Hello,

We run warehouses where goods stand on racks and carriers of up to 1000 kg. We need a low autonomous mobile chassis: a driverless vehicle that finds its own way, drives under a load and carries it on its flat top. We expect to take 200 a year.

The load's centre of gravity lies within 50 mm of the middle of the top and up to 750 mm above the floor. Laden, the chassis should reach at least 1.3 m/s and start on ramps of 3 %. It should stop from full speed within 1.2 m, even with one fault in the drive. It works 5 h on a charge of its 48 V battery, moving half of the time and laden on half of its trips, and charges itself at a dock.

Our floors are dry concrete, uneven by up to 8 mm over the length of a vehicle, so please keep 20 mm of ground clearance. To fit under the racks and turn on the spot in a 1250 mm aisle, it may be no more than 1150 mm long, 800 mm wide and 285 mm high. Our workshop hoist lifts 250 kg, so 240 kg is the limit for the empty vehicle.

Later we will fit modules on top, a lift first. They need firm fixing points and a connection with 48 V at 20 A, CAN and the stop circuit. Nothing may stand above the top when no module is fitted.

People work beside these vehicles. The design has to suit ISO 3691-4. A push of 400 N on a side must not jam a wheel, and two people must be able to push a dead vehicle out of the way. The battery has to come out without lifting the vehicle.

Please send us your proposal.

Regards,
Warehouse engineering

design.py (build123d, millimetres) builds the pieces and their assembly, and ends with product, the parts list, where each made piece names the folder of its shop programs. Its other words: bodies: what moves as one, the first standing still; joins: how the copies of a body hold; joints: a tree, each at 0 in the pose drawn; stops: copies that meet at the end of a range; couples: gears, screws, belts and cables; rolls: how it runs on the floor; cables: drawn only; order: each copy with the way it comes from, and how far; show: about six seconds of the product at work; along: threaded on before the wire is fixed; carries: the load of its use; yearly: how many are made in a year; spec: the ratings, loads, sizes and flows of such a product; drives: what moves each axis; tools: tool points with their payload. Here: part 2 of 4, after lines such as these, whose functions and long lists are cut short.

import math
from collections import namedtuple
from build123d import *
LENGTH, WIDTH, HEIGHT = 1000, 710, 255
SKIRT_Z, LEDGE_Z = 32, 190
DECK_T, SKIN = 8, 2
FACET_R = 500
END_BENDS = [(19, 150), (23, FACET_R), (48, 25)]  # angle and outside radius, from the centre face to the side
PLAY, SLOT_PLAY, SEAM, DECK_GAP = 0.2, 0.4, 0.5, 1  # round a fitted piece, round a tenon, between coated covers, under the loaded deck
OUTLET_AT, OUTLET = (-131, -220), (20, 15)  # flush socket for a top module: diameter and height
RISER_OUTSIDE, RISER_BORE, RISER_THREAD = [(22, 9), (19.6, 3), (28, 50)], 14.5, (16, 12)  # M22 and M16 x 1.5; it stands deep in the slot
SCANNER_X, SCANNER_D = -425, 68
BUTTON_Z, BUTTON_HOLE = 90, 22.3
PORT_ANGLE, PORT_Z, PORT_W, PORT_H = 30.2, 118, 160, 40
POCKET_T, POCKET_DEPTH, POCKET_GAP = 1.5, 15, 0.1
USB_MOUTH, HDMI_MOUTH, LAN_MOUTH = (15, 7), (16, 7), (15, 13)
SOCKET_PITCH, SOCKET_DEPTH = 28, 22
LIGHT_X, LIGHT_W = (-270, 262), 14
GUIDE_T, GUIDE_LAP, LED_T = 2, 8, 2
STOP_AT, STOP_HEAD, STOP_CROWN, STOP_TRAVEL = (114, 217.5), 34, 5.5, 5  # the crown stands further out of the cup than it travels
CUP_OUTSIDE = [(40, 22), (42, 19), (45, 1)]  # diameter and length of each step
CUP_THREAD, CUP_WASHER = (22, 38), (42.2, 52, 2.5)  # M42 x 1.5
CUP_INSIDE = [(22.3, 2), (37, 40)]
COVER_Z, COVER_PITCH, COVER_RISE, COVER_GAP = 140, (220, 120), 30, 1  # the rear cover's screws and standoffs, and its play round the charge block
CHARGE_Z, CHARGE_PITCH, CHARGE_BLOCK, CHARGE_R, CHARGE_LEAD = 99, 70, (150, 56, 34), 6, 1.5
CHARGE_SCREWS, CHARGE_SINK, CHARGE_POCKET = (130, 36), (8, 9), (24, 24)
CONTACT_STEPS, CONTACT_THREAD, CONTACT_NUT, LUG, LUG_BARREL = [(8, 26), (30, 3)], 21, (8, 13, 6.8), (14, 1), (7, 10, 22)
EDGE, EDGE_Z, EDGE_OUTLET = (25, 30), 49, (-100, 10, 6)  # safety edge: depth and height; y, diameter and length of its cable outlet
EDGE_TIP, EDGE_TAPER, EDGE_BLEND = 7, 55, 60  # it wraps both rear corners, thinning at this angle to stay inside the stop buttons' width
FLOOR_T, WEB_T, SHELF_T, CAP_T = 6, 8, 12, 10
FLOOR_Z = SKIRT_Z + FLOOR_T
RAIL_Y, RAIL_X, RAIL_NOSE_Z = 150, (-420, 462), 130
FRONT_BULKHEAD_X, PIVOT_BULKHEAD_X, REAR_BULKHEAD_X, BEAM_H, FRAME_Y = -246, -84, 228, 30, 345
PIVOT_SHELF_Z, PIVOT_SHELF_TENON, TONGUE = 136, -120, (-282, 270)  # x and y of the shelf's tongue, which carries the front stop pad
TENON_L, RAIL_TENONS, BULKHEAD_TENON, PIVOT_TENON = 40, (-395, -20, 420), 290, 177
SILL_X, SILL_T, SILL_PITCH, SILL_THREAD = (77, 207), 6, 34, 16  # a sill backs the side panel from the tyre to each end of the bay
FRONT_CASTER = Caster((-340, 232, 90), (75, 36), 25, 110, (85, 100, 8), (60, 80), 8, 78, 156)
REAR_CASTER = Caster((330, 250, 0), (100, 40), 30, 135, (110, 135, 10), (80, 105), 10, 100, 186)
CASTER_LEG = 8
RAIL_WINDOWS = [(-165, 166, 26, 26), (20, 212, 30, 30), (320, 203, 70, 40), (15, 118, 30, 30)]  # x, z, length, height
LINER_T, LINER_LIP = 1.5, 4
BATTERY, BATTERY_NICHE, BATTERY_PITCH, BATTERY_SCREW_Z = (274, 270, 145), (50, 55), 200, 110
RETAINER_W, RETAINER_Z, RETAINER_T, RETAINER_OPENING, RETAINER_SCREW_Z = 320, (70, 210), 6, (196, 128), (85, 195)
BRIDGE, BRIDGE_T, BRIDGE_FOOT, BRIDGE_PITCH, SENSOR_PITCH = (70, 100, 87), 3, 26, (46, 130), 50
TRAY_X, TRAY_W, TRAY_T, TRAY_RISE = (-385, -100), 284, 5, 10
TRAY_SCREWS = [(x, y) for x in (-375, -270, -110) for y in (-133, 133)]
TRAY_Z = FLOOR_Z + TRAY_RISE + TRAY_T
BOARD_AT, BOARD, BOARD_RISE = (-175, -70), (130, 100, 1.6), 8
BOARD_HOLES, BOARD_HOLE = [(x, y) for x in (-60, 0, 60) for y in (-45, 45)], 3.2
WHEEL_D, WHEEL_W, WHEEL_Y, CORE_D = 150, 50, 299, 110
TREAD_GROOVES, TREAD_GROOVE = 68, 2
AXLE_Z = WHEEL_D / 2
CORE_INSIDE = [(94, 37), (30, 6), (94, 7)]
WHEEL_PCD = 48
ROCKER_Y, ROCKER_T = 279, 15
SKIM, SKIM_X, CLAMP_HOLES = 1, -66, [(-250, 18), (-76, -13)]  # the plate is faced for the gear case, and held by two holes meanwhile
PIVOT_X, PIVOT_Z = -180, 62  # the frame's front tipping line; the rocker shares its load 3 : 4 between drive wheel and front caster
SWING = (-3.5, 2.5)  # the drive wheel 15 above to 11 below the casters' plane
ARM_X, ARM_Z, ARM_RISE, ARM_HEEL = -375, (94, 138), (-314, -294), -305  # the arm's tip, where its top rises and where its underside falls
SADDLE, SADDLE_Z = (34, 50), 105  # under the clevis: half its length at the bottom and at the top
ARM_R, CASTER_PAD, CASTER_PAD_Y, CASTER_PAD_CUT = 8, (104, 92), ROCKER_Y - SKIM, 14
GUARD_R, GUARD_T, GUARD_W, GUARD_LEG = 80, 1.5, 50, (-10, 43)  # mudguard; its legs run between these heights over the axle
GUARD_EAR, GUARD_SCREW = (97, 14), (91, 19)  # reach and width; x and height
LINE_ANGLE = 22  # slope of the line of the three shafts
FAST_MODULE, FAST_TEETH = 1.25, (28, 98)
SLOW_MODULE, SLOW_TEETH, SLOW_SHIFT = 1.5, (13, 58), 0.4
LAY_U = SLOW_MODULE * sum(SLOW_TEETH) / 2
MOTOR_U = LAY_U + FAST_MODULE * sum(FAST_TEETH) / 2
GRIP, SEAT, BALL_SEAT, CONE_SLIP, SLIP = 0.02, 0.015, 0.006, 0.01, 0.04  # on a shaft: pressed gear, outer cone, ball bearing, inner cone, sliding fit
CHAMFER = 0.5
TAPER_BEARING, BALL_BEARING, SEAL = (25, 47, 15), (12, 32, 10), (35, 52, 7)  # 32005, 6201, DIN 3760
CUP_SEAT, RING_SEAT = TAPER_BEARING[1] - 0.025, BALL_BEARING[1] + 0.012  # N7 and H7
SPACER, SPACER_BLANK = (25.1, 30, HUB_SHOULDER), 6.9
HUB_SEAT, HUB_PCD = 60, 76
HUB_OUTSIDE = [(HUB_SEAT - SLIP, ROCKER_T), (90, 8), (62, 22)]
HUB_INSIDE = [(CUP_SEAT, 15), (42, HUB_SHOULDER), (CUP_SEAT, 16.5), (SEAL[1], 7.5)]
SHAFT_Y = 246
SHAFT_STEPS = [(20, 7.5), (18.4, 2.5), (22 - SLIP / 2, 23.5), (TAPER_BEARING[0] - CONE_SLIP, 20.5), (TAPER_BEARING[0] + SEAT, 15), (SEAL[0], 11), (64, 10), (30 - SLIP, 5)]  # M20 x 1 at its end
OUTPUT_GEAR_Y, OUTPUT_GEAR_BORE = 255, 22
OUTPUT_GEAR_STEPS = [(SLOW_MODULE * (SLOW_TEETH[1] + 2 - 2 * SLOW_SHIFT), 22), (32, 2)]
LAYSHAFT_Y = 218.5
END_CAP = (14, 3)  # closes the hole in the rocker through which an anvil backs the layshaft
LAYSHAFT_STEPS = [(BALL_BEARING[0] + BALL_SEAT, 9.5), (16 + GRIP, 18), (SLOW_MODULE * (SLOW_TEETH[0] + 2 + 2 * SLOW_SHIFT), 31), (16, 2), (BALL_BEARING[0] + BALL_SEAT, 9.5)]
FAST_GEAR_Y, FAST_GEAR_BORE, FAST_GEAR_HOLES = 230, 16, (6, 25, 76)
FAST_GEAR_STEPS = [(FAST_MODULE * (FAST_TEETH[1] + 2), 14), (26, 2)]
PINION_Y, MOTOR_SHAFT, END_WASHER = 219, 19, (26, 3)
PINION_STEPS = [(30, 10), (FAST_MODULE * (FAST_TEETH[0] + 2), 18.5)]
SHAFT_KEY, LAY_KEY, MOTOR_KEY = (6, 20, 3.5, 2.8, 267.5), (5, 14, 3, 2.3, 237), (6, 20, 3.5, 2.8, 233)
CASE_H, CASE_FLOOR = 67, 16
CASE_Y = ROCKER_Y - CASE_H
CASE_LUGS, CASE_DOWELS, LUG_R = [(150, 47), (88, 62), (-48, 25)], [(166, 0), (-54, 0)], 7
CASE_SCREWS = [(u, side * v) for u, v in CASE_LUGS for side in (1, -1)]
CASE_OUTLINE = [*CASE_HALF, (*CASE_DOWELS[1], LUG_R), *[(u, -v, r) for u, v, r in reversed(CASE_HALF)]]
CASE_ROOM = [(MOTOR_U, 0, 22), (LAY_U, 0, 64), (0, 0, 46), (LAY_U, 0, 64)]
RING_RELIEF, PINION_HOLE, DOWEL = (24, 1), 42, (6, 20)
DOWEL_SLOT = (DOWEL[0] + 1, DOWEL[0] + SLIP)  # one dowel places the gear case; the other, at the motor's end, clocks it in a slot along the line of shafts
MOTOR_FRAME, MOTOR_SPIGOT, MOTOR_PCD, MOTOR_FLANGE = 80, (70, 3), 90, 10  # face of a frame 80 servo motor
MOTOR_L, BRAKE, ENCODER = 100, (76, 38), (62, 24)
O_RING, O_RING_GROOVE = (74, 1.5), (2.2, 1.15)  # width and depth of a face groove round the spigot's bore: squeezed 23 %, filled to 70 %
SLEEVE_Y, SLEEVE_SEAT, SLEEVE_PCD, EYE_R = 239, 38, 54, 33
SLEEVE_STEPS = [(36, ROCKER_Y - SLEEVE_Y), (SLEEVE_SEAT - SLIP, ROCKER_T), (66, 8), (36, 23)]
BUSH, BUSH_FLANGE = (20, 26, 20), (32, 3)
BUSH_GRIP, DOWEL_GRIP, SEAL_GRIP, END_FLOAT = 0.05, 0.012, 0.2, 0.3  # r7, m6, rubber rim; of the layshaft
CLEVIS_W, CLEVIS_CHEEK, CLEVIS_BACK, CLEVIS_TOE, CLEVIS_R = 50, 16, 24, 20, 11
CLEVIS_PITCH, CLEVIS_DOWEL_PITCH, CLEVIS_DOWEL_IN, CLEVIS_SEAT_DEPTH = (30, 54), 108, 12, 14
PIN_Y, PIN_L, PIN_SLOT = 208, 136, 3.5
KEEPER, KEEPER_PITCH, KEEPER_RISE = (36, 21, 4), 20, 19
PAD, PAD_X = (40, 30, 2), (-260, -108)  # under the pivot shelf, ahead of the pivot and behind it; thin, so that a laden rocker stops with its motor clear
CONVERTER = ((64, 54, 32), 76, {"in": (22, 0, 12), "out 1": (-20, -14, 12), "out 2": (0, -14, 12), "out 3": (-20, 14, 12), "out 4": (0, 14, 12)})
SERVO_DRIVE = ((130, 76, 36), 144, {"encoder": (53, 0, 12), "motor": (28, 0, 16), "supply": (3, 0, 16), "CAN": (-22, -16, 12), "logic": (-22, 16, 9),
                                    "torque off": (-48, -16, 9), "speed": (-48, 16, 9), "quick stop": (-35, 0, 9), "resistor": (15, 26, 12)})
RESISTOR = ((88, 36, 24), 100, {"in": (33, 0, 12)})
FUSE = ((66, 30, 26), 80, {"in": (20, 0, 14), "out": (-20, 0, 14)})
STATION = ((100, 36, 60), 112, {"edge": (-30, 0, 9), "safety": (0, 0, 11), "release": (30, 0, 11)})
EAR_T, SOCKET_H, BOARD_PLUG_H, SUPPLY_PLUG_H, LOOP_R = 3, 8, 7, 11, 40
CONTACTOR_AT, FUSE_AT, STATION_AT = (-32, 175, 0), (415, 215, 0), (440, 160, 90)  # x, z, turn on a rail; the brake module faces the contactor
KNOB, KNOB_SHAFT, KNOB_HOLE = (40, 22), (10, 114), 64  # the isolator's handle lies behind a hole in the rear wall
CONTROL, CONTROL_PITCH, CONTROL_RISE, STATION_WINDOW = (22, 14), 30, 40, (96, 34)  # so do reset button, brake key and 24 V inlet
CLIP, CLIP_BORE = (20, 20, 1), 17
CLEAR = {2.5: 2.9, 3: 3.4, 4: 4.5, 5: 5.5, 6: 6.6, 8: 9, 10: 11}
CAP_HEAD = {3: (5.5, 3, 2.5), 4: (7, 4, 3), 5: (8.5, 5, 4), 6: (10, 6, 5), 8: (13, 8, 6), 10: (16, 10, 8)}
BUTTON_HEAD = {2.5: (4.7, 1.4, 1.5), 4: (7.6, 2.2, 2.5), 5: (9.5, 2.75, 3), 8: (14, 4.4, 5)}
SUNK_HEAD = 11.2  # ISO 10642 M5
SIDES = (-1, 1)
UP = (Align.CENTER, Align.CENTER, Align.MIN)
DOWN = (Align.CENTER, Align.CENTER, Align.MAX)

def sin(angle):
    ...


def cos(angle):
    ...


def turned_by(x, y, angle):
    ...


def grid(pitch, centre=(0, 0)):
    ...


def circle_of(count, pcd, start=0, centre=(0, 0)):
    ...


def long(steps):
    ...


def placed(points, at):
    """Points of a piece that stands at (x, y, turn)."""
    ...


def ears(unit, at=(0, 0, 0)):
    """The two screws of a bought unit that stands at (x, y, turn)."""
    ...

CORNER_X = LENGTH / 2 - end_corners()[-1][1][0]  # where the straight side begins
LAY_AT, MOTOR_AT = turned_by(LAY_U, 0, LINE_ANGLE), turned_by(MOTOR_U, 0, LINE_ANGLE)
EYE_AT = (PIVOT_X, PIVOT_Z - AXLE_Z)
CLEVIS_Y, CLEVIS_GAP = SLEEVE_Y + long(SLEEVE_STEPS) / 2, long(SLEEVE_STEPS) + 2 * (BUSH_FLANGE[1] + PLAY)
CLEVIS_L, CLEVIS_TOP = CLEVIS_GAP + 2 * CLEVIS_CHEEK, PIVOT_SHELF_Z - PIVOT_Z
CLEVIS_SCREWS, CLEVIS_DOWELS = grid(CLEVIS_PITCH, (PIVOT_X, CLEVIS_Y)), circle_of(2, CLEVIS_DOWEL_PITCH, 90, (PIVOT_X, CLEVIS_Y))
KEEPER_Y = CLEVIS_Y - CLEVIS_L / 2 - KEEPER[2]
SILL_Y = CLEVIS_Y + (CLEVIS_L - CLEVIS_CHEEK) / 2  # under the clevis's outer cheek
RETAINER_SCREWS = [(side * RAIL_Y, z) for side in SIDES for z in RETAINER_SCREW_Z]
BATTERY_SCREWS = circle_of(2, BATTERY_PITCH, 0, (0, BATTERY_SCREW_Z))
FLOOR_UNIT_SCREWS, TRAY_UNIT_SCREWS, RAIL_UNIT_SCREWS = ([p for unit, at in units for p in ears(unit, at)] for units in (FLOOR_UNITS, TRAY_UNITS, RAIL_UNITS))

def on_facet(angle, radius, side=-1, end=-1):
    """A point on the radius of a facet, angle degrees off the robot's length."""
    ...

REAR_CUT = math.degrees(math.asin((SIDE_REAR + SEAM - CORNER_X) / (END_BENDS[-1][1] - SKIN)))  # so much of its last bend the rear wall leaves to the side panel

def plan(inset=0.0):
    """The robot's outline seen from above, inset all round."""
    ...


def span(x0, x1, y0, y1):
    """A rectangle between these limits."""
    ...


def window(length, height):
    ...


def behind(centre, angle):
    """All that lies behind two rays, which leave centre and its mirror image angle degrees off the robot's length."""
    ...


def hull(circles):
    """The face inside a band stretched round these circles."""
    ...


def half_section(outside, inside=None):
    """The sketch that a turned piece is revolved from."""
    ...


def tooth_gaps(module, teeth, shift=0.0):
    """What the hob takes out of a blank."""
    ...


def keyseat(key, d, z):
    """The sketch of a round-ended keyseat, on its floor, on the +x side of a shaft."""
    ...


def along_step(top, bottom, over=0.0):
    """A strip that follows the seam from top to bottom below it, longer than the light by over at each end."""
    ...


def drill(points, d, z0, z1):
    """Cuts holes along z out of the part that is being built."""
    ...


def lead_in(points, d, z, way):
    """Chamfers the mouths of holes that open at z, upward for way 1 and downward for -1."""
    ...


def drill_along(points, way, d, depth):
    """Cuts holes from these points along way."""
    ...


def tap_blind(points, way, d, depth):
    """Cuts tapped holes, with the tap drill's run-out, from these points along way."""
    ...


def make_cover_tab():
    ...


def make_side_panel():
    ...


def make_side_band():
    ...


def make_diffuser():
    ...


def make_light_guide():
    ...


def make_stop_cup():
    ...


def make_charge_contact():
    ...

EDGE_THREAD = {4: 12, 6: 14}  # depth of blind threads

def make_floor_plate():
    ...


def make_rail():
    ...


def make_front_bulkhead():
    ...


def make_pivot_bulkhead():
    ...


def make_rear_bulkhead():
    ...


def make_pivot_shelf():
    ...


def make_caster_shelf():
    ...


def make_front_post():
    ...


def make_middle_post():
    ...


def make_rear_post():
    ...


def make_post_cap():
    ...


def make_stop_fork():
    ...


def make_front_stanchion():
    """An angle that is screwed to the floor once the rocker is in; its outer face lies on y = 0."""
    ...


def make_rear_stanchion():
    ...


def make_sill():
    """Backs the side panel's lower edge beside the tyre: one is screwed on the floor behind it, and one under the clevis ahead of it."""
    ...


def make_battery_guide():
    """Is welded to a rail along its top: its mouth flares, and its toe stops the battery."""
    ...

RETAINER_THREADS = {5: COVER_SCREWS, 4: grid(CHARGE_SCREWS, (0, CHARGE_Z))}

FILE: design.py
def make_battery_retainer():
    """A U, through whose opening a hand reaches the battery's plugs."""
    (low, high), (opening, sill) = RETAINER_Z, RETAINER_OPENING
    with BuildPart() as retainer:
        with BuildSketch() as outline:
            add(span(-RETAINER_W / 2, RETAINER_W / 2, low, high))
            add(span(-opening / 2, opening / 2, sill, high), mode=Mode.SUBTRACT)
            fillet(outline.vertices(), 5)
        extrude(amount=RETAINER_T)
        drill(RETAINER_SCREWS, CLEAR[4], 0, RETAINER_T)
        drill(BATTERY_SCREWS, CLEAR[6], 0, RETAINER_T)
        for d, points in RETAINER_THREADS.items():
            drill(points, d, 0, RETAINER_T)
    return retainer.part


LENS_HOLE = 44


def make_sensor_bridge():
    (length, width, height), t = BRIDGE, BRIDGE_T
    foot, leg = width / 2 - t + BRIDGE_FOOT, (width - t) / 2
    with BuildPart() as bridge:
        with BuildSketch(Plane.YZ):
            with BuildLine():
                FilletPolyline((-foot, t / 2), (-leg, t / 2), (-leg, height - t / 2), (leg, height - t / 2), (leg, t / 2), (foot, t / 2), radius=1.5 * t)
            trace(line_width=t)
        extrude(amount=length / 2, both=True)
        drill(grid(BRIDGE_PITCH), CLEAR[5], 0, t)
        drill(grid((SENSOR_PITCH, SENSOR_PITCH)), CLEAR[4], height - t, height)
        drill([(0, 0)], LENS_HOLE, height - t, height)
    return bridge.part


TRAY_TAPS = {4: TRAY_UNIT_SCREWS, 3: [(BOARD_AT[0] + x, BOARD_AT[1] + y) for x, y in BOARD_HOLES]}


def make_electronics_tray():
    with BuildPart() as tray:
        with BuildSketch(), Locations((sum(TRAY_X) / 2, 0)):
            RectangleRounded(TRAY_X[1] - TRAY_X[0], TRAY_W, 6)
        extrude(amount=TRAY_T)
        drill(TRAY_SCREWS, CLEAR[4], 0, TRAY_T)
        for d, points in TRAY_TAPS.items():
            drill(points, d, 0, TRAY_T)
    return tray.part


def make_io_board():
    with BuildPart() as board:
        Box(*BOARD, align=UP)
        drill(BOARD_HOLES, BOARD_HOLE, 0, BOARD[2])
    return board.part


HUB_SCREWS, WHEEL_SCREWS = circle_of(6, HUB_PCD, 30), circle_of(6, WHEEL_PCD)
SLEEVE_SCREWS, MOTOR_SCREWS = circle_of(4, SLEEVE_PCD, 45), circle_of(4, MOTOR_PCD, 45)
ROCKER_TAPS = [turned_by(*p, LINE_ANGLE) for p in HUB_SCREWS + CASE_SCREWS] + placed(SLEEVE_SCREWS, (*EYE_AT, 0))
ROCKER_DOWELS, ROCKER_DOWEL_DEPTH = [turned_by(*p, LINE_ANGLE) for p in CASE_DOWELS], DOWEL[1] / 2 + CHAMFER
GUARD_SCREWS = [(side * GUARD_SCREW[0], GUARD_SCREW[1]) for side in SIDES]
FLANGE_Z = long(SHAFT_STEPS[:6]), long(SHAFT_STEPS[:7])


def land(x):
    """The point at x of the rocker's top edge, which slopes so that it lies flat on a stop pad at the end of the swing."""
    angle = SWING[0] if x > PIVOT_X else SWING[1]
    return x, PIVOT_Z + (CLEVIS_TOP - PAD[2] + (x - PIVOT_X) * sin(angle)) / cos(angle)


def rocker_outline():
    low, high = ARM_Z
    saddle = [land(PIVOT_X + SADDLE[1]), (PIVOT_X + SADDLE[0], SADDLE_Z), (PIVOT_X - SADDLE[0], SADDLE_Z), land(PIVOT_X - SADDLE[1])]
    corners = [land(0), *saddle, land(ARM_RISE[1]), (ARM_RISE[0], high), (ARM_X, high), (ARM_X, low), (ARM_HEEL, low), (PIVOT_X, PIVOT_Z), (0, AXLE_Z)]
    with BuildSketch() as outline:
        Polygon(*[(x, z - AXLE_Z) for x, z in corners], align=None)
        fillet([corner for corner in outline.vertices() if corner.X < 0 and corner.Y > low - AXLE_Z + 1 or corner.X < ARM_HEEL - 1], ARM_R)
        add(hull([(*EYE_AT, EYE_R), (ARM_HEEL, low + ARM_R - AXLE_Z, ARM_R)]))
        add(hull([(*EYE_AT, EYE_R), (0, 0, HUB_OUTSIDE[1][0] / 2)]))
        add(hull(CASE_OUTLINE), rotation=LINE_ANGLE)
        with Locations((FRONT_CASTER.at[0], FRONT_CASTER.height + SHELF_T / 2 - AXLE_Z)):
            Rectangle(TENON_L + SLOT_PLAY, SHELF_T + SLOT_PLAY, mode=Mode.SUBTRACT)
    return outline.sketch


def make_left_rocker():
    """Seen from outboard; z = 0 is the face that closes the gear case."""
    with BuildPart() as rocker:
        extrude(Plane.XY.offset(-SKIM) * rocker_outline(), SKIM + ROCKER_T)
        extrude(span(SKIM_X, LENGTH, -HEIGHT, HEIGHT), -SKIM, mode=Mode.SUBTRACT)
        drill(CLAMP_HOLES, CLEAR[6], -SKIM, ROCKER_T)
        for centre, d in (((0, 0), HUB_SEAT), (EYE_AT, SLEEVE_SEAT)):
            drill([centre], d, -SKIM, ROCKER_T)
            lead_in([centre], d, ROCKER_T, 1)
        drill([LAY_AT], RING_SEAT, 0, BALL_BEARING[2] + END_FLOAT)
        drill([LAY_AT], RING_RELIEF[0], 0, BALL_BEARING[2] + END_FLOAT + RING_RELIEF[1])
        lead_in([LAY_AT], RING_SEAT, 0, -1)
        drill([LAY_AT], END_CAP[0], 0, ROCKER_T)
        lead_in([LAY_AT], END_CAP[0], ROCKER_T, 1)
        drill(ROCKER_DOWELS, DOWEL[0], 0, ROCKER_DOWEL_DEPTH)
        lead_in(ROCKER_DOWELS, DOWEL[0], 0, -1)
        drill(ROCKER_TAPS, 6, -SKIM, ROCKER_T)
        drill(GUARD_SCREWS, 4, -SKIM, ROCKER_T)
    return rocker.part


def make_right_rocker():
    with BuildPart() as rocker:
        add(make_left_rocker())
        mirror(about=Plane.XZ, mode=Mode.REPLACE)
    return rocker.part


CASTER_PAD_SCREWS = placed(grid(FRONT_CASTER.pitch), (0, FRONT_CASTER.at[1] - CASTER_PAD_Y, FRONT_CASTER.at[2]))


def make_caster_pad():
    """Its tenon, on +y, goes through the rocker; its cut corner clears the service sockets."""
    length, width = CASTER_PAD
    with BuildPart() as pad:
        with BuildSketch() as outline:
            Rectangle(length, width, align=(Align.CENTER, Align.MAX))
            chamfer(outline.vertices().sort_by_distance((-length / 2, 0))[0], CASTER_PAD_CUT)
            fillet(outline.vertices().group_by(Axis.Y)[0], ARM_R)
            Rectangle(TENON_L, 2 * ROCKER_T)
        extrude(amount=SHELF_T)
        drill(CASTER_PAD_SCREWS, FRONT_CASTER.screw, 0, SHELF_T)
    return pad.part


def make_mudguard():
    """A folded hood with an ear on each leg; z = 0 lies on the rocker."""
    t, r, (low, knee) = GUARD_T, GUARD_R + GUARD_T / 2, GUARD_LEG
    with BuildPart() as guard:
        with BuildSketch(Plane.XY.offset(2 * t)):
            with BuildLine():
                FilletPolyline((-r, low), (-r, knee), (-knee, r), (knee, r), (r, knee), (r, low), radius=1.5 * t)
            trace(line_width=t)
        extrude(amount=GUARD_W, dir=(0, 0, 1))
        for side in SIDES:
            with BuildSketch(Plane.XZ.offset(-GUARD_SCREW[1])):
                with BuildLine():
                    FilletPolyline((side * r, 3 * t), (side * r, t / 2), (side * GUARD_EAR[0], t / 2), radius=1.5 * t)
                trace(line_width=t)
            extrude(amount=GUARD_EAR[1] / 2, both=True)
        drill(GUARD_SCREWS, CLEAR[4], 0, t)
    return guard.part


CASE_DOWEL_DEPTH, MOTOR_THREAD = 13, CASE_FLOOR + 2


def make_gear_case():
    """The three shafts lie on its x axis; z = 0 is the motor's face."""
    with BuildPart() as case:
        extrude(hull(CASE_OUTLINE), CASE_H)
        extrude(Plane.XY.offset(CASE_FLOOR) * hull(CASE_ROOM), CASE_H, mode=Mode.SUBTRACT)
        drill([(LAY_U, 0)], RING_SEAT, CASE_FLOOR - BALL_BEARING[2], CASE_FLOOR)
        drill([(LAY_U, 0)], RING_RELIEF[0], CASE_FLOOR - BALL_BEARING[2] - RING_RELIEF[1], CASE_FLOOR)
        drill([(MOTOR_U, 0)], PINION_HOLE, 0, CASE_FLOOR)
        drill([(MOTOR_U, 0)], MOTOR_SPIGOT[0], 0, MOTOR_SPIGOT[1] + 1)
        with BuildSketch(), Locations((MOTOR_U, 0)):
            Circle((sum(O_RING) + O_RING_GROOVE[0]) / 2)
            Circle((sum(O_RING) - O_RING_GROOVE[0]) / 2, mode=Mode.SUBTRACT)
        extrude(amount=O_RING_GROOVE[1], mode=Mode.SUBTRACT)
        drill(CASE_SCREWS, CLEAR[6], 0, CASE_H)
        with BuildSketch(Plane.XY.offset(CASE_H)):
            with Locations(CASE_DOWELS[0]):
                SlotOverall(*DOWEL_SLOT)
            with Locations(CASE_DOWELS[1]):
                Circle((DOWEL[0] + SLIP / 2) / 2)
        extrude(amount=-CASE_DOWEL_DEPTH, mode=Mode.SUBTRACT)
        chamfer(case.edges(Select.LAST).group_by(Axis.Z)[-1], CHAMFER)
        lead_in([(LAY_U, 0)], RING_SEAT, CASE_FLOOR, 1)
        lead_in([(MOTOR_U, 0)], MOTOR_SPIGOT[0], 0, -1)
        tap_blind([(MOTOR_U + x, y, 0) for x, y in MOTOR_SCREWS], (0, 0, 1), 6, MOTOR_THREAD)
    return case.part


def make_hub():
    with BuildPart() as hub:
        revolve(half_section(HUB_OUTSIDE, HUB_INSIDE), Axis.Z)
        drill(HUB_SCREWS, CLEAR[6], ROCKER_T, long(HUB_OUTSIDE[:2]))
    return hub.part


def make_wheel_shaft():
    with BuildPart() as shaft:
        revolve(half_section(SHAFT_STEPS), Axis.Z)
        extrude(keyseat(SHAFT_KEY, OUTPUT_GEAR_BORE, SHAFT_KEY[4] - SHAFT_Y), SHAFT_KEY[0], mode=Mode.SUBTRACT)
        drill(WHEEL_SCREWS, 6, *FLANGE_Z)
    return shaft.part


def make_cone_spacer():
    bore, outside, length = SPACER
    with BuildPart() as spacer:
        Cylinder(outside / 2, length, align=UP)
        drill([(0, 0)], bore, 0, length)
    return spacer.part


def gear(steps, d, key, gaps, holes=()):
    """A keyed spur gear whose teeth are on its largest step."""
    with BuildPart() as wheel:
        revolve(half_section(steps, [(d, long(steps))]), Axis.Z)
        extrude(gaps, long(steps), mode=Mode.SUBTRACT)
        Box(d / 2 + key[3], key[0], long(steps), align=(Align.MIN, Align.CENTER, Align.MIN), mode=Mode.SUBTRACT)
        if holes:
            drill(circle_of(holes[0], holes[2], 30), holes[1], 0, long(steps))
    return wheel.part


def make_output_gear():
    return gear(OUTPUT_GEAR_STEPS, OUTPUT_GEAR_BORE, SHAFT_KEY, tooth_gaps(SLOW_MODULE, SLOW_TEETH[1], -SLOW_SHIFT))


def make_fast_gear():
    return gear(FAST_GEAR_STEPS, FAST_GEAR_BORE, LAY_KEY, tooth_gaps(FAST_MODULE, FAST_TEETH[1]), FAST_GEAR_HOLES)


def make_motor_pinion():
    return gear(PINION_STEPS, MOTOR_SHAFT, MOTOR_KEY, tooth_gaps(FAST_MODULE, FAST_TEETH[0]))


def make_end_washer():
    with BuildPart() as washer:
        Cylinder(END_WASHER[0] / 2, END_WASHER[1], align=UP)
        drill([(0, 0)], CLEAR[6], 0, END_WASHER[1])
    return washer.part


def make_layshaft():
    with BuildPart() as shaft:
        revolve(half_section(LAYSHAFT_STEPS), Axis.Z)
        extrude(tooth_gaps(SLOW_MODULE, SLOW_TEETH[0], SLOW_SHIFT), long(LAYSHAFT_STEPS), mode=Mode.SUBTRACT)
        extrude(keyseat(LAY_KEY, FAST_GEAR_BORE, LAY_KEY[4] - LAYSHAFT_Y), LAY_KEY[0], mode=Mode.SUBTRACT)
    return shaft.part


def make_wheel_core():
    with BuildPart() as core:
        revolve(half_section([(CORE_D, WHEEL_W)], CORE_INSIDE), Axis.Z)
        drill(WHEEL_SCREWS, CLEAR[6], 0, WHEEL_W)
    return core.part


def make_tyre():
    with BuildPart() as tyre:
        with BuildSketch():
            Circle(WHEEL_D / 2)
            with PolarLocations(WHEEL_D / 2, TREAD_GROOVES, 180 / TREAD_GROOVES):
                Rectangle(3 * TREAD_GROOVE, TREAD_GROOVE, mode=Mode.SUBTRACT)
        extrude(amount=WHEEL_W)
        revolve(half_section([(CORE_D, WHEEL_W)]), Axis.Z, mode=Mode.SUBTRACT)
    return tyre.part


def make_pivot_sleeve():
    with BuildPart() as sleeve:
        revolve(half_section(SLEEVE_STEPS, [(BUSH[1], long(SLEEVE_STEPS))]), Axis.Z)
        drill(SLEEVE_SCREWS, CLEAR[6], long(SLEEVE_STEPS[:2]), long(SLEEVE_STEPS[:3]))
    return sleeve.part


KEEPER_SCREWS = circle_of(2, KEEPER_PITCH, 0, (0, KEEPER_RISE))
CLEVIS_TAPS, CLEVIS_SEATS = ([(y - CLEVIS_Y, CLEVIS_TOP, x - PIVOT_X) for x, y in points] for points in (CLEVIS_SCREWS, CLEVIS_DOWELS))
KEEPER_TAPS = [(-CLEVIS_L / 2, rise, across) for across, rise in KEEPER_SCREWS]
SILL_TAPS = [(SILL_Y - CLEVIS_Y, -CLEVIS_TOE, side * SILL_PITCH / 2) for side in SIDES]


def clevis_outline():
    with BuildSketch() as outline:
        add(span(-CLEVIS_L / 2, CLEVIS_L / 2, -CLEVIS_TOE, CLEVIS_TOP))
        with Locations((0, -CLEVIS_TOE)):
            RectangleRounded(CLEVIS_GAP, 2 * (CLEVIS_TOE + CLEVIS_TOP - CLEVIS_BACK), CLEVIS_R, mode=Mode.SUBTRACT)
        chamfer(outline.vertices().group_by(Axis.Y)[0], 2 * CHAMFER)
    return outline.sketch


def make_pivot_clevis():
    """The pin lies on its x axis, which points outboard; y is up."""
    with BuildPart() as clevis:
        extrude(clevis_outline(), CLEVIS_W / 2, both=True)
        with Locations(Plane.YZ.offset(CLEVIS_L / 2)):
            CounterSinkHole(BUSH[0] / 2, BUSH[0] / 2 + CHAMFER, counter_sink_angle=90)
        drill_along(KEEPER_TAPS, (1, 0, 0), 5, CLEVIS_CHEEK)
        drill_along(CLEVIS_TAPS, (0, -1, 0), 8, CLEVIS_BACK)
        drill_along(CLEVIS_SEATS, (0, -1, 0), DOWEL[0], CLEVIS_SEAT_DEPTH)
        tap_blind(SILL_TAPS, (0, 1, 0), 6, SILL_THREAD)
    return clevis.part


PIN_STEPS, PIN_SLOT_Z = [(BUSH[0] - SLIP, PIN_L)], KEEPER_Y - SLOT_PLAY / 2 - PIN_Y


def make_pivot_pin():
    with BuildPart() as pin:
        revolve(half_section(PIN_STEPS), Axis.Z)
        with Locations((BUSH[0] / 2 - PIN_SLOT, 0, PIN_SLOT_Z)):
            Box(PIN_SLOT, BUSH[0], KEEPER[2] + SLOT_PLAY, align=(Align.MIN, Align.CENTER, Align.MIN), mode=Mode.SUBTRACT)
    return pin.part


def make_keeper():
    with BuildPart() as keeper:
        with BuildSketch(), Locations((0, BUSH[0] / 2 - PIN_SLOT + PLAY + KEEPER[1] / 2)):
            RectangleRounded(*KEEPER[:2], 3)
        extrude(amount=KEEPER[2])
        drill(KEEPER_SCREWS, CLEAR[5], 0, KEEPER[2])
    return keeper.part


PAD_R = 4


def make_stop_pad():
    with BuildPart() as pad:
        with BuildSketch():
            RectangleRounded(*PAD[:2], PAD_R)
        extrude(amount=PAD[2])
    return pad.part


# ================================================================ bought: fasteners, bearings, seals
def hexagon(across, z=0.0):
    with BuildSketch(Plane.XY.offset(z)) as flats:
        RegularPolygon(across / 2, 6, major_radius=False)
    return flats.sketch


def shank(d, length):
    return [(0, -length), (d / 2 - 0.1 * d, -length), (d / 2, 0.1 * d - length)]

def make_cap_screw(d, length):
    head, high, key = CAP_HEAD[d]
    with BuildPart() as screw:
        with BuildSketch(Plane.XZ):
            Polygon(*shank(d, length), (d / 2, 0), (head / 2, 0), (head / 2, 0.9 * high), (0.45 * head, high), (0, high), align=None)
        revolve(axis=Axis.Z)
        extrude(hexagon(key, high), -0.55 * high, mode=Mode.SUBTRACT)
    return screw.part


def make_button_screw(d, length):
    head, high, key = BUTTON_HEAD[d]
    with BuildPart() as screw:
        with BuildSketch(Plane.XZ):
            with BuildLine():
                Polyline((0.65 * key, high), (0, high), *shank(d, length), (d / 2, 0), (head / 2, 0), (head / 2, 0.15 * high))
                RadiusArc((head / 2, 0.15 * high), (0.65 * key, high), -0.6 * head)
            make_face()
        revolve(axis=Axis.Z)
        extrude(hexagon(key, high), -0.6 * high, mode=Mode.SUBTRACT)
    return screw.part


def make_deck_screw():
    with BuildPart() as screw:
        with BuildSketch(Plane.XZ):
            Polygon(*shank(5, 16), (2.5, 2.5 - SUNK_HEAD / 2), (SUNK_HEAD / 2, 0), (0, 0), align=None)
        revolve(axis=Axis.Z)
        extrude(hexagon(3), -2, mode=Mode.SUBTRACT)
    return screw.part


def make_set_screw(d, length):
    with BuildPart() as screw:
        with BuildSketch(Plane.XZ):
            Polygon(*shank(d, length), (d / 2, 0), (0, 0), align=None)
        revolve(axis=Axis.Z)
        extrude(hexagon(d / 2), -d / 2, mode=Mode.SUBTRACT)
    return screw.part


def make_nut(d, across, high):
    with BuildPart() as nut:
        extrude(hexagon(across), high)
        drill([(0, 0)], d, 0, high)
    return nut.part


def make_ring_nut(d, outside, high):
    with BuildPart() as nut:
        revolve(half_section([(outside, high)], [(d, high)]), Axis.Z)
        with PolarLocations(outside / 2, 4):
            Box(3, 4, high, align=UP, mode=Mode.SUBTRACT)
    return nut.part


def make_standoff(d, across, high, stud):
    with BuildPart() as standoff:
        extrude(hexagon(across), high)
        Cylinder(d / 2, stud, align=DOWN)
        drill([(0, 0)], d, 2, high)
    return standoff.part


def make_ring(bore, outside, width):
    with BuildPart() as ring:
        revolve(half_section([(outside, width)], [(bore, width)]), Axis.Z)
    return ring.part


def make_dowel():
    with BuildPart() as dowel:
        revolve(half_section([(DOWEL[0] + DOWEL_GRIP, DOWEL[1])]), Axis.Z)
    return dowel.part


def make_key(key):
    with BuildPart() as bar:
        extrude(keyseat(key, 2 * key[2], 0), key[0])
    return bar.part


def make_bush():
    with BuildPart() as bush:
        revolve(half_section([BUSH_FLANGE, (BUSH[1] + BUSH_GRIP, BUSH[2] - BUSH_FLANGE[1])], [(BUSH[0], BUSH[2])]), Axis.Z)
    return bush.part


def make_o_ring():
    with BuildPart() as ring:
        Torus(sum(O_RING) / 2, O_RING[1] / 2)
    return ring.part


def make_seal():
    """The air side lies on z = 0."""
    lip, rim, width = SEAL[0] / 2, (SEAL[1] + SEAL_GRIP) / 2, SEAL[2]
    with BuildPart() as seal:
        with BuildSketch(Plane.XZ):
            Polygon((lip + 1.5, 0), (rim, 0), (rim, width - CHAMFER), (rim - CHAMFER, width), (rim - 2, width), (rim - 2, 2), (lip + 3, 2), (lip + 3, 6), (lip + 1, 6), (lip, 5), align=None)
        revolve(axis=Axis.Z)
    return seal.part


def make_end_cap():
    """The air side lies on z = 0."""
    d, width = END_CAP
    with BuildPart() as cap:
        revolve(half_section([(d + SEAL_GRIP, width)]), Axis.Z)
        drill([(0, 0)], d - 3, 1.5, width)
    return cap.part


CUP_W, RACE_SLOPE, ROLLER_LEAN, ROLLERS, RACE_APEX, ROLLER_REACH, ROLLER_L = 11.5, 16, 14, 19, -65.2, 74.4, 10.2  # inside a 32005


def make_taper_cup():
    slope = math.tan(math.radians(RACE_SLOPE))
    with BuildPart() as ring:
        revolve(half_section([(TAPER_BEARING[1], CUP_W)]), Axis.Z)
        Cone(0.04 - RACE_APEX * slope, 0.04 + (CUP_W - RACE_APEX) * slope, CUP_W, align=UP, mode=Mode.SUBTRACT)
    return ring.part


def make_taper_cone():
    bore, _, width = TAPER_BEARING
    taper, slope = math.tan(math.radians(RACE_SLOPE - ROLLER_LEAN)), math.tan(math.radians(2 * ROLLER_LEAN - RACE_SLOPE))
    low, high = 0.13 * width, 0.81 * width
    r_low, r_high = ((z - RACE_APEX) * slope + 0.05 for z in (low, high))
    with BuildPart() as ring:
        with BuildSketch(Plane.XZ):
            Polygon((bore / 2, 0), (r_low + 0.6, 0), (r_low + 0.6, low), (r_low, low), (r_high, high), (r_high + 1.8, high), (r_high + 1.8, width), (bore / 2 + CHAMFER, width), (bore / 2, width - CHAMFER), align=None)
        revolve(axis=Axis.Z)
        with Locations(*[Rot(0, 0, 360 * k / ROLLERS) * Pos(0, 0, RACE_APEX) * Rot(0, ROLLER_LEAN, 0) * Pos(0, 0, ROLLER_REACH) for k in range(ROLLERS)]):
            Cone((ROLLER_REACH - ROLLER_L / 2) * taper, (ROLLER_REACH + ROLLER_L / 2) * taper, ROLLER_L)
    return ring.part


# ================================================================ bought: servo motor with brake and encoder; its flange lies on z = 0
STACK_Z, STACK_L, STATOR, MOTOR_JOURNAL = -85, 60, (42, 68), 25
BRAKE_Z, MOTOR_NOSE = -MOTOR_L - BRAKE[1], 35
MOTOR_SOCKETS = [(-MOTOR_FRAME / 2, -90, 16), (-BRAKE[0] / 2, BRAKE_Z + BRAKE[1] / 2, 9), (-ENCODER[0] / 2, BRAKE_Z - ENCODER[1] / 2, 12)]  # x, z, diameter


def motor_socket(k):
    x, z, d = MOTOR_SOCKETS[k]
    with Locations(Plane((x + 2, 0, z), z_dir=(-1, 0, 0))):
        Cylinder(d / 2, SOCKET_H + 2, align=UP)


def make_motor_housing():
    with BuildPart() as housing:
        with BuildSketch() as flange:
            Rectangle(MOTOR_FRAME, MOTOR_FRAME)
            chamfer(flange.vertices(), 4)
        extrude(amount=-MOTOR_L)
        with Locations(*[(x, y, -MOTOR_FLANGE) for x, y in grid((MOTOR_FRAME, MOTOR_FRAME))]):
            Box(28, 28, MOTOR_L, align=DOWN, mode=Mode.SUBTRACT)
        Cylinder((MOTOR_SPIGOT[0] - SLIP) / 2, MOTOR_SPIGOT[1], align=UP)
        chamfer(housing.edges().sort_by(Axis.Z)[-1], CHAMFER)
        motor_socket(0)
        drill(MOTOR_SCREWS, CLEAR[6], -MOTOR_FLANGE, 0)
        drill([(0, 0)], STATOR[1], STACK_Z - 5, STACK_Z + STACK_L + 10)
        drill([(0, 0)], MOTOR_JOURNAL + 0.1, -MOTOR_L, MOTOR_SPIGOT[1])
    return housing.part


def make_motor_stator():
    with BuildPart() as stator:
        add(make_ring(*STATOR, STACK_L))
        with PolarLocations(sum(STATOR) / 4 - 2, 12):
            Box(10, 4, STACK_L, align=UP, mode=Mode.SUBTRACT)
    return stator.part


def make_motor_rotor():
    tail = BRAKE_Z - ENCODER[1] / 2
    with BuildPart() as rotor:
        with Locations((0, 0, tail)):
            Cylinder(MOTOR_JOURNAL / 2, PINION_Y - CASE_Y - tail, align=UP)
            Cylinder(20, 1.5, align=UP)  # code disc
        with Locations((0, 0, -MOTOR_L - 7)):
            Cylinder(30, 6, align=UP)  # brake disc
        with Locations((0, 0, STACK_Z - 4.8)):
            Cylinder(14, STACK_L + 14.6, align=UP)
        with Locations((0, 0, STACK_Z)):
            Cylinder(STATOR[0] / 2 - 0.8, STACK_L, align=UP)  # magnets
        revolve(half_section([(MOTOR_SHAFT - SLIP / 2, MOTOR_NOSE)]), Axis.Z)
        tap_blind([(0, 0, MOTOR_NOSE)], (0, 0, -1), 6, 16)
        extrude(keyseat(MOTOR_KEY, MOTOR_SHAFT, MOTOR_KEY[4] - CASE_Y), MOTOR_KEY[0], mode=Mode.SUBTRACT)
    return rotor.part


def make_motor_brake():
    with BuildPart() as brake:
        with Locations((0, 0, BRAKE_Z)):
            Cylinder(BRAKE[0] / 2, BRAKE[1], align=UP)
        motor_socket(1)
        drill([(0, 0)], 64, -MOTOR_L - 7.2, -MOTOR_L)
        drill([(0, 0)], MOTOR_JOURNAL + 4, BRAKE_Z, -MOTOR_L)
    return brake.part


def make_motor_encoder():
    with BuildPart() as encoder:
        with Locations((0, 0, BRAKE_Z)):
            Cylinder(ENCODER[0] / 2, ENCODER[1], align=DOWN)
        fillet(encoder.edges().sort_by(Axis.Z)[0], 3)
        motor_socket(2)
        drill([(0, 0)], ENCODER[0] - 8, BRAKE_Z - ENCODER[1] + 4, BRAKE_Z)
    return encoder.part


# ================================================================ bought: twin-wheel caster; the top of its plate lies on z = 0
CASTER_AXLE, RACE_H, CROWN_H = 15, 10, 9


def make_caster_plate(caster):
    t = caster.plate[2]
    with BuildPart() as plate:
        with BuildSketch():
            RectangleRounded(*caster.plate[:2], 8)
        extrude(amount=-t)
        Cylinder(caster.race / 2, t + RACE_H, align=DOWN)
        drill(grid(caster.pitch), CLEAR[caster.screw], -t, 0)
        drill([(0, 0)], 30.1, -t - RACE_H, 0)
        drill([(0, 0)], 42, -t, 0)
    return plate.part


def make_caster_fork(caster):
    (d, width), t, crown = caster.wheel, caster.plate[2], caster.race / 2 - 1
    axle, root = (caster.trail, d / 2 - caster.height), -t - RACE_H - 7
    with BuildPart() as fork:
        with Locations((0, 0, -t - RACE_H - 0.05)):
            Cylinder(crown, CROWN_H, align=DOWN)
            Cylinder(15, RACE_H + 2, align=UP)
        with Locations((0, 0, 0.05 - t)):
            Cylinder(20, t - 2, align=UP)
        extrude(Plane.XZ * hull([(*axle, 16), (crown - 8, root, 4), (12 - crown, root, 4)]), CASTER_LEG / 2, both=True)
        reach = CASTER_LEG / 2 + width
        with Locations(Plane.XZ * Pos(*axle)):
            Cylinder(CASTER_AXLE / 2, 2 * reach)
            with Locations((0, 0, reach - 1.5), (0, 0, 1.5 - reach)):
                Cylinder(11, 3)
    return fork.part


def make_caster_wheel(caster):
    d, width = caster.wheel
    with BuildPart() as wheel:
        Cylinder(d / 2, width - PLAY, align=UP)
        fillet(wheel.edges().filter_by(GeomType.CIRCLE), 3)
        drill([(0, 0)], CASTER_AXLE + 0.1, 0, width)
        drill([(0, 0)], 0.7 * d, width - 3 - 2 * PLAY, width)
    return wheel.part


# ================================================================ bought: electrics
def make_unit(unit, fins=0, knob=False):
    """A cased unit with two ears, sockets on its top, and cooling fins or a switch's handle on its shaft."""
    (length, width, height), pitch, sockets = unit
    with BuildPart() as case:
        with BuildSketch():
            RectangleRounded(length, width, 4)
        extrude(amount=height)
        with BuildSketch():
            RectangleRounded(pitch + 10, min(width - 8, 40), 4)
        extrude(amount=EAR_T)
        if fins:
            with Locations(*[(0, side * width / 2, height / 2 + EAR_T) for side in SIDES]), GridLocations((length - 16) / (fins - 1), 0, fins, 1):
                Box(3, 8, height, mode=Mode.SUBTRACT)
        if knob:
            Cylinder(KNOB_SHAFT[0] / 2, height + KNOB_SHAFT[1], align=UP)
            with Locations((0, 0, height + KNOB_SHAFT[1])):
                Cylinder(KNOB[0] / 2, 6, align=UP)
                Box(KNOB[0], KNOB_SHAFT[0], KNOB[1], align=UP)
        for x, y, d in sockets.values():
            with Locations((x, y, height)):
                Cylinder(d / 2, SOCKET_H, align=UP)
        drill(ears(unit), CLEAR[4], 0, EAR_T)
    return case.part


def make_station():
    """A cased unit with its reset button, its key switch and its inlet in one side."""
    with BuildPart() as station:
        add(make_unit(STATION))
        with BuildSketch(Plane.XZ.offset(STATION[0][1] / 2)), Locations((0, CONTROL_RISE)), GridLocations(CONTROL_PITCH, 0, 3, 1):
            Circle(CONTROL[0] / 2)
        extrude(amount=CONTROL[1])
        with BuildSketch(Plane.XZ.offset(STATION[0][1] / 2 + CONTROL[1])):
            with Locations((0, CONTROL_RISE)):
                Rectangle(9, 2)
            with Locations((-CONTROL_PITCH, CONTROL_RISE)):
                Circle(7)
        extrude(amount=-8, mode=Mode.SUBTRACT)
    return station.part


BATTERY_SOCKETS = {"plus": (85, 16), "minus": (60, 16), "control": (-75, 10), "charge minus": (-CHARGE_PITCH / 2, 14), "charge plus": (CHARGE_PITCH / 2, 14)}  # y, diameter
BATTERY_SHELF, BATTERY_GRIP = BATTERY[2] - BATTERY_NICHE[1], (20, 240, 30)
BATTERY_SOCKET_X = FUSE_AT[0] + FUSE[2]["in"][0] - RAIL_X[1]
BATTERY_TAPS = [(0, y, z - FLOOR_Z) for y, z in BATTERY_SCREWS]


def make_battery():
    """Its rear face lies on x = 0; its sockets stand in a niche and open upward."""
    rear = (Align.MAX, Align.CENTER, Align.MIN)
    with BuildPart() as battery:
        Box(*BATTERY, align=rear)
        chamfer(battery.edges().group_by(Axis.X)[0], 5)
        with Locations((0, 0, BATTERY_SHELF)):
            Box(BATTERY_NICHE[0], BATTERY[1], BATTERY_NICHE[1], align=rear, mode=Mode.SUBTRACT)
        with Locations((0, 0, (BATTERY_SHELF - BATTERY_GRIP[2]) / 2)):
            Box(*BATTERY_GRIP, align=rear, mode=Mode.SUBTRACT)
        for y, d in BATTERY_SOCKETS.values():
            with Locations((BATTERY_SOCKET_X, y, BATTERY_SHELF)):
                Cylinder(d / 2, SOCKET_H, align=UP)
        tap_blind(BATTERY_TAPS, (-1, 0, 0), 6, EDGE_THREAD[6])
    return battery.part


def make_safety_edge():
    """Covers the rear wall from one side seam to the other."""
    (depth, height), (y, d, length) = EDGE, EDGE_OUTLET
    corner, r = (CORNER_X, WIDTH / 2 - END_BENDS[-1][1]), END_BENDS[-1][1] + EDGE_TIP
    apex = corner[0] + corner[1] * math.tan(math.radians(EDGE_TAPER))
    with BuildPart() as edge:
        with BuildSketch() as outline:
            add(plan(-depth))
            add(hull([(corner[0], -corner[1], r), (apex, 0, r), (*corner, r)]), mode=Mode.INTERSECT)
            fillet([v for v in outline.vertices() if v.X > corner[0] + r and abs(v.Y) > corner[1] - EDGE_BLEND], EDGE_BLEND)
        extrude(amount=height / 2, both=True)
        fillet(edge.edges().filter_by(Plane.XY), height / 3)
        extrude(plan(), height, both=True, mode=Mode.SUBTRACT)
        extrude(behind(corner, 90 - REAR_CUT), height, both=True, mode=Mode.INTERSECT)
        with Locations(Plane((LENGTH / 2, y, 0), z_dir=(-1, 0, 0))):
            Cylinder(d / 2, length, align=UP)
    return edge.part


OUTLET_STUD = 10


def make_module_socket():
    """Its shoulder lies on z = 0, and its cap closes it flush."""
    d, high = OUTLET
    with BuildPart() as socket:
        revolve(half_section([(d, high)]), Axis.Z)
        Cylinder(RISER_THREAD[0] / 2, OUTLET_STUD, align=DOWN)
        with Locations((0, 0, high)):
            Box(d / 2, 1.5, 1.5, align=DOWN, mode=Mode.SUBTRACT)  # coin slot
    return socket.part


SCANNER_BASE, SCANNER_H, CAMERA, SENSOR_SOCKET_Y = 50, 115, (62, 62, 42), 14


def make_scanner():
    with BuildPart() as scanner:
        with BuildSketch():
            RectangleRounded(SCANNER_D, SCANNER_D, 8)
        extrude(amount=SCANNER_BASE)
        Cylinder(SCANNER_D / 2 - PLAY, SCANNER_H, align=UP)
        fillet(scanner.edges().sort_by(Axis.Z)[-1], 3)
        for side in SIDES:
            with Locations(Plane((SCANNER_D / 2, side * SENSOR_SOCKET_Y, SCANNER_BASE / 2), z_dir=(1, 0, 0))):
                Cylinder(6, SOCKET_H, align=UP)
        drill(grid((SENSOR_PITCH, SENSOR_PITCH)), 4, 0, 10)
    return scanner.part


def make_camera():
    with BuildPart() as camera:
        with BuildSketch():
            RectangleRounded(*CAMERA[:2], 5)
        extrude(amount=CAMERA[2])
        Cylinder(LENS_HOLE / 2 - 1, 14, align=DOWN)  # lens with its ring light
        with Locations(*[(0, side * SENSOR_SOCKET_Y, CAMERA[2]) for side in SIDES]):
            Cylinder(6, SOCKET_H, align=UP)
        drill([(0, 0)], 16, -14, -10)
        drill(grid((SENSOR_PITCH, SENSOR_PITCH)), 4, 0, 10)
    return camera.part


def make_socket(mouth):
    """A panel socket with two M2.5 threads; its face lies on z = 0."""
    with BuildPart() as socket:
        Box(mouth[0] + 4, mouth[1] + 4, SOCKET_DEPTH, align=DOWN)
        with BuildSketch():
            SlotOverall(SOCKET_PITCH + 8, 9)
        extrude(amount=-7)
        Box(mouth[0] - 1.5, mouth[1] - 1.5, 10, align=DOWN, mode=Mode.SUBTRACT)
        with Locations((0, mouth[1] / 2 - 2.5, -1)):
            Box(mouth[0] - 4, 1.6, 9, align=DOWN)  # tongue with the contacts
        drill(circle_of(2, SOCKET_PITCH), 2.5, -7, 0)
    return socket.part


BUTTON_DEPTH, STOP_DEPTH, STOP_RISE, ANTENNA_STUD = 30, 47, CUP_INSIDE[1][1], 10


def make_button_body():
    with BuildPart() as body:
        revolve(half_section([(25, 2.2)]), Axis.Z)
        Cylinder(11, 16, align=DOWN)
        Cylinder(10.2, BUTTON_DEPTH, align=DOWN)
        drill([(0, 0)], 19.6, -6, 2.2)
    return body.part


def make_button_cap():
    with BuildPart() as cap:
        revolve(half_section([(19.5, 6.5)]), Axis.Z)
        drill([(0, 0)], 9, 6.2, 6.5)
    return cap.part


def make_stop_body():
    with BuildPart() as body:
        revolve(half_section([(29.5, 11)]), Axis.Z)
        Cylinder(11, 22, align=DOWN)
        drill([(0, 0)], 18.1, -10, 11)
    return body.part


def make_stop_head():
    """Its rim is level with the cup's; a key in its crown releases it."""
    r, top = STOP_HEAD / 2, STOP_RISE + STOP_CROWN
    with BuildPart() as head:
        with BuildSketch(Plane.XZ):
            with BuildLine():
                Polyline((r, STOP_RISE), (r, STOP_RISE - 19), (9, STOP_RISE - 19), (9, -4), (0, -4), (0, top), (6, top))
                TangentArc((6, top), (r, STOP_RISE), tangent=(1, 0))
            make_face()
        revolve(axis=Axis.Z)
        with Locations((0, 0, top)):
            Box(1.5, 7, 12, align=DOWN, mode=Mode.SUBTRACT)
    return head.part


def make_stop_contacts():
    with BuildPart() as contacts:
        with Locations((0, 0, -16)):
            Box(38, 26, STOP_DEPTH - 16, align=DOWN)
        drill([(0, 0)], 22, -22, -16)
    return contacts.part


def make_antenna():
    with BuildPart() as antenna:
        Cylinder(5.5, 48, align=UP)
        fillet(antenna.edges().sort_by(Axis.Z)[-1], 4)
        Cylinder(3, ANTENNA_STUD, align=DOWN)
    return antenna.part


def make_cable_lug():
    d, start, end = LUG_BARREL
    with BuildPart() as lug:
        with BuildSketch():
            Circle(LUG[0] / 2)
            add(span(0, end, -d / 2, d / 2))
            Circle(CONTACT_NUT[0] / 2 + PLAY, mode=Mode.SUBTRACT)
        extrude(amount=LUG[1])
        with Locations(Plane((start, 0, d / 2 + PLAY), z_dir=(1, 0, 0))):
            Cylinder(d / 2, end - start, align=UP)
    return lug.part


def make_edge_liner(length, height):
    """Lines a window through which cables pass; its lip lies on z = 0."""
    with BuildPart() as liner:
        for grow, depth in ((LINER_LIP, -LINER_T), (0, WEB_T)):
            extrude(window(length + 2 * grow, height + 2 * grow), depth)
        extrude(window(length - 2 * LINER_T, height - 2 * LINER_T), WEB_T, both=True, mode=Mode.SUBTRACT)
    return liner.part


def make_cable_clip():
    with BuildPart() as clip:
        Box(*CLIP, align=UP)
        with Locations(Plane.YZ * Pos(0, CLIP[1] / 2)):
            Cylinder(CLIP[1] / 2, CLIP[0] / 2)
            Cylinder(CLIP_BORE / 2, CLIP[0], mode=Mode.SUBTRACT)
        with Locations((0, 0, CLIP[1])):
            Box(CLIP[0], 3, CLIP[1] / 2, mode=Mode.SUBTRACT)
    return clip.part


def make_led_strip():
    with BuildPart() as strip:
        extrude(along_step(3, LIGHT_W - 3), LED_T)
    return strip.part


# ================================================================ places
def at(x, y, z, up=(0, 0, 1), along=None):
    """Puts a piece's origin at (x, y, z), with its z axis up and its x axis along."""
    return Location(Plane((x, y, z), along or ((0, 1, 0) if abs(up[0]) == 1 else (1, 0, 0)), up))


def standing(unit_at, z):
    return Location((*unit_at[:2], z), (0, 0, unit_at[2]))


def flank(side, y, t):
    """A plate drawn in x and z, from y to y + t away from the middle on that side."""
    return at(0, side * (y + t / 2) + t / 2, 0, (0, -1, 0))


def on_line(side, u, y, v=0.0):
    """On the drive's line of shafts, u from the wheel and y from the middle, with z pointing outboard."""
    x, z = turned_by(u, v, LINE_ANGLE)
    return at(x, side * y, AXLE_Z + z, (0, side, 0), (cos(LINE_ANGLE), 0, sin(LINE_ANGLE)))


def outboard(side, x, y, z):
    return at(x, side * y, z, (0, side, 0))


def facing(side, x, y, z):
    """Upright, with z pointing outboard."""
    return at(x, side * y, z, (0, side, 0), (-side, 0, 0))


def flat(side, z, t):
    """A plate drawn in x and y for the right side, from z to z + t; on the left it lies upside down."""
    return at(0, 0, z + t / 2 - side * t / 2, (0, 0, side))


def on_rail(side, unit_at, face=-1):
    """On the inner face of a rail (face -1) or on its outer face (1)."""
    return at(unit_at[0], side * (RAIL_Y + face * WEB_T / 2), unit_at[1], (0, side * face, 0)) * Rot(0, 0, unit_at[2])


def motor_at(side):
    """Turned so that its sockets are on top."""
    return on_line(side, MOTOR_U, CASE_Y) * Rot(0, 0, 90 * side)


def keyed(side, u, key, d, turn=0.0):
    return on_line(side, u, key[4]) * Rot(0, 0, turn) * Pos(d / 2 - key[2], 0, 0)


OVER = Rot(180, 0, 0)
MESH = 180 / FAST_TEETH[0]  # puts a gap of the motor pinion on the line of shafts
PORT = at(*on_facet(PORT_ANGLE, FACET_R - SKIN - POCKET_GAP - POCKET_DEPTH - POCKET_T), PORT_Z, (-cos(PORT_ANGLE), -sin(PORT_ANGLE), 0), (sin(PORT_ANGLE), -cos(PORT_ANGLE), 0))
BUTTON = at(-LENGTH / 2, 0, BUTTON_Z, (-1, 0, 0))
RETAINER = at(RAIL_X[1], 0, 0, (1, 0, 0))
CHARGER = RETAINER * Pos(0, CHARGE_Z, RETAINER_T)
RAIL_PLACES = [on_rail(1, CONTACTOR_AT), on_rail(-1, CONTACTOR_AT), on_rail(1, FUSE_AT), on_rail(-1, STATION_AT, 1)]
RISER_Z = LEDGE_Z - long(RISER_OUTSIDE[:2])
BULKHEAD = at(REAR_BULKHEAD_X + WEB_T / 2, 0, 0, (1, 0, 0))
SIDE_Y = WIDTH / 2 - SKIN
CUP_Y = WIDTH / 2 - long(CUP_OUTSIDE[:2])
STOP_Y = CUP_Y + CUP_INSIDE[0][1]
SENSOR_Z = FLOOR_Z + BRIDGE[2]
BOARD_Z = TRAY_Z + BOARD_RISE
OUTER_Y = ROCKER_Y + ROCKER_T
TAPER_Y = (ROCKER_Y + HUB_INSIDE[0][1], ROCKER_Y + long(HUB_INSIDE[:2]))  # backs of the two cups
BALL_Y = (CASE_Y + CASE_FLOOR - BALL_BEARING[2], ROCKER_Y)
LOCK_NUT = (20, 32, 7)


def tapers(side):
    return [on_line(side, 0, TAPER_Y[0]) * OVER, on_line(side, 0, TAPER_Y[1])]


def in_window(side, k):
    return outboard(side, RAIL_WINDOWS[k][0], RAIL_Y + WEB_T / 2, RAIL_WINDOWS[k][1]) * OVER


def lug_at(side):
    return CHARGER * Pos(side * CHARGE_PITCH / 2, 0, CHARGE_POCKET[1] - CONTACT_NUT[2]) * Rot(0, 0, 90) * OVER


def twins(caster, places):
    """The places of each caster's two wheels."""
    return [at(x + caster.trail, y + side * (CASTER_LEG / 2 + PLAY), caster.wheel[0] / 2, (0, side, 0)) for x, y, _ in places for side in SIDES]


def under_casters(caster, places):
    """The places of each caster's four screws."""
    return [Pos(x, y, caster.height - caster.plate[2]) * OVER for place in places for x, y in placed(grid(caster.pitch), place)]


def stop_at(side, y):
    return outboard(side, STOP_AT[0], y, STOP_AT[1])


if __name__ == "__main__":
    m3x6, m4x8, m4x10, m4x16, m4x30 = (make_cap_screw(*size) for size in ((3, 6), (4, 8), (4, 10), (4, 16), (4, 30)))
    m5x8, m5x10, m5x16, m8x20, m8x30, m10x20 = (make_cap_screw(*size) for size in ((5, 8), (5, 10), (5, 16), (8, 20), (8, 30), (10, 20)))
    m6x12, m6x16, m6x20, m6x25, m6x80 = (make_cap_screw(6, length) for length in (12, 16, 20, 25, 80))
    socket_screw, side_screw, cover_screw = (make_button_screw(*size) for size in ((2.5, 6), (4, 10), (5, 12)))
    rail, shelf, pivot_shelf, cap, tab, bridge = make_rail(), make_caster_shelf(), make_pivot_shelf(), make_post_cap(), make_cover_tab(), make_sensor_bridge()
    front_post, middle_post, rear_post = make_front_post(), make_middle_post(), make_rear_post()
    front_stanchion, rear_stanchion, fork, battery_guide = make_front_stanchion(), make_rear_stanchion(), make_stop_fork(), make_battery_guide()
    panel, band, diffuser, guide, led_strip = make_side_panel(), make_side_band(), make_diffuser(), make_light_guide(), make_led_strip()
    cup, cup_washer, cup_nut, stop_nut = make_stop_cup(), make_ring(*CUP_WASHER), make_ring_nut(42, 50, 5), make_ring_nut(22, 29, 6)
    stop_body, stop_head, stop_contacts = make_stop_body(), make_stop_head(), make_stop_contacts()
    case, hub, shaft, layshaft, core, tyre = make_gear_case(), make_hub(), make_wheel_shaft(), make_layshaft(), make_wheel_core(), make_tyre()
    output_gear, fast_gear, pinion, end_washer = make_output_gear(), make_fast_gear(), make_motor_pinion(), make_end_washer()
    taper_cup, taper_cone, seal, o_ring, lock_nut = make_taper_cup(), make_taper_cone(), make_seal(), make_o_ring(), make_ring_nut(*LOCK_NUT)
    outer_ring, inner_ring = make_ring(18.5, *BALL_BEARING[1:]), make_ring(BALL_BEARING[0], 18.4, BALL_BEARING[2])
    large_key, small_key, dowel, end_cap = make_key(SHAFT_KEY), make_key(LAY_KEY), make_dowel(), make_end_cap()
    housing, stator, rotor, brake, encoder = make_motor_housing(), make_motor_stator(), make_motor_rotor(), make_motor_brake(), make_motor_encoder()
    sleeve, bush, clevis, pin, keeper = make_pivot_sleeve(), make_bush(), make_pivot_clevis(), make_pivot_pin(), make_keeper()
    spacer, caster_pad, mudguard, pad, sill = make_cone_spacer(), make_caster_pad(), make_mudguard(), make_stop_pad(), make_sill()
    caster_plate, caster_fork, caster_wheel = make_caster_plate(FRONT_CASTER), make_caster_fork(FRONT_CASTER), make_caster_wheel(FRONT_CASTER)
    rear_plate, rear_fork, rear_wheel = make_caster_plate(REAR_CASTER), make_caster_fork(REAR_CASTER), make_caster_wheel(REAR_CASTER)
    servo_drive, resistor, converter, usb = make_unit(SERVO_DRIVE, fins=15), make_unit(RESISTOR, fins=10), make_unit(CONVERTER, fins=8), make_socket(USB_MOUTH)
    tray_standoff, board_standoff, clip = make_standoff(4, 7, TRAY_RISE, 6), make_standoff(3, 5.5, BOARD_RISE, TRAY_T), make_cable_clip()
    contact, contact_nut, antenna, antenna_nut, deck_screw = make_charge_contact(), make_nut(*CONTACT_NUT), make_antenna(), make_nut(6, 9, 2.5), make_deck_screw()
    front_liner, middle_liner, rear_liner = (make_edge_liner(length, height) for _, _, length, height in RAIL_WINDOWS[:3])
    lug, blank, cover_standoff = make_cable_lug(), make_set_screw(8, 16), make_standoff(5, 8, COVER_RISE, 8)

    assembly = Compound(children=[
        Pos(0, 0, SKIRT_Z) * make_floor_plate(),  # Floor plate-1
        *[flank(s, RAIL_Y - WEB_T / 2, WEB_T) * rail for s in SIDES],  # Rail
        at(FRONT_BULKHEAD_X - WEB_T / 2, 0, 0, (1, 0, 0)) * make_front_bulkhead(),  # Front bulkhead-1
        at(PIVOT_BULKHEAD_X - WEB_T / 2, 0, 0, (1, 0, 0)) * make_pivot_bulkhead(),  # Pivot bulkhead-1
        at(REAR_BULKHEAD_X - WEB_T / 2, 0, 0, (1, 0, 0)) * make_rear_bulkhead(),  # Rear bulkhead-1
        *[flat(s, PIVOT_SHELF_Z, SHELF_T) * pivot_shelf for s in SIDES],  # Pivot shelf
        *[flat(s, REAR_CASTER.height, SHELF_T) * shelf for s in SIDES],  # Caster shelf
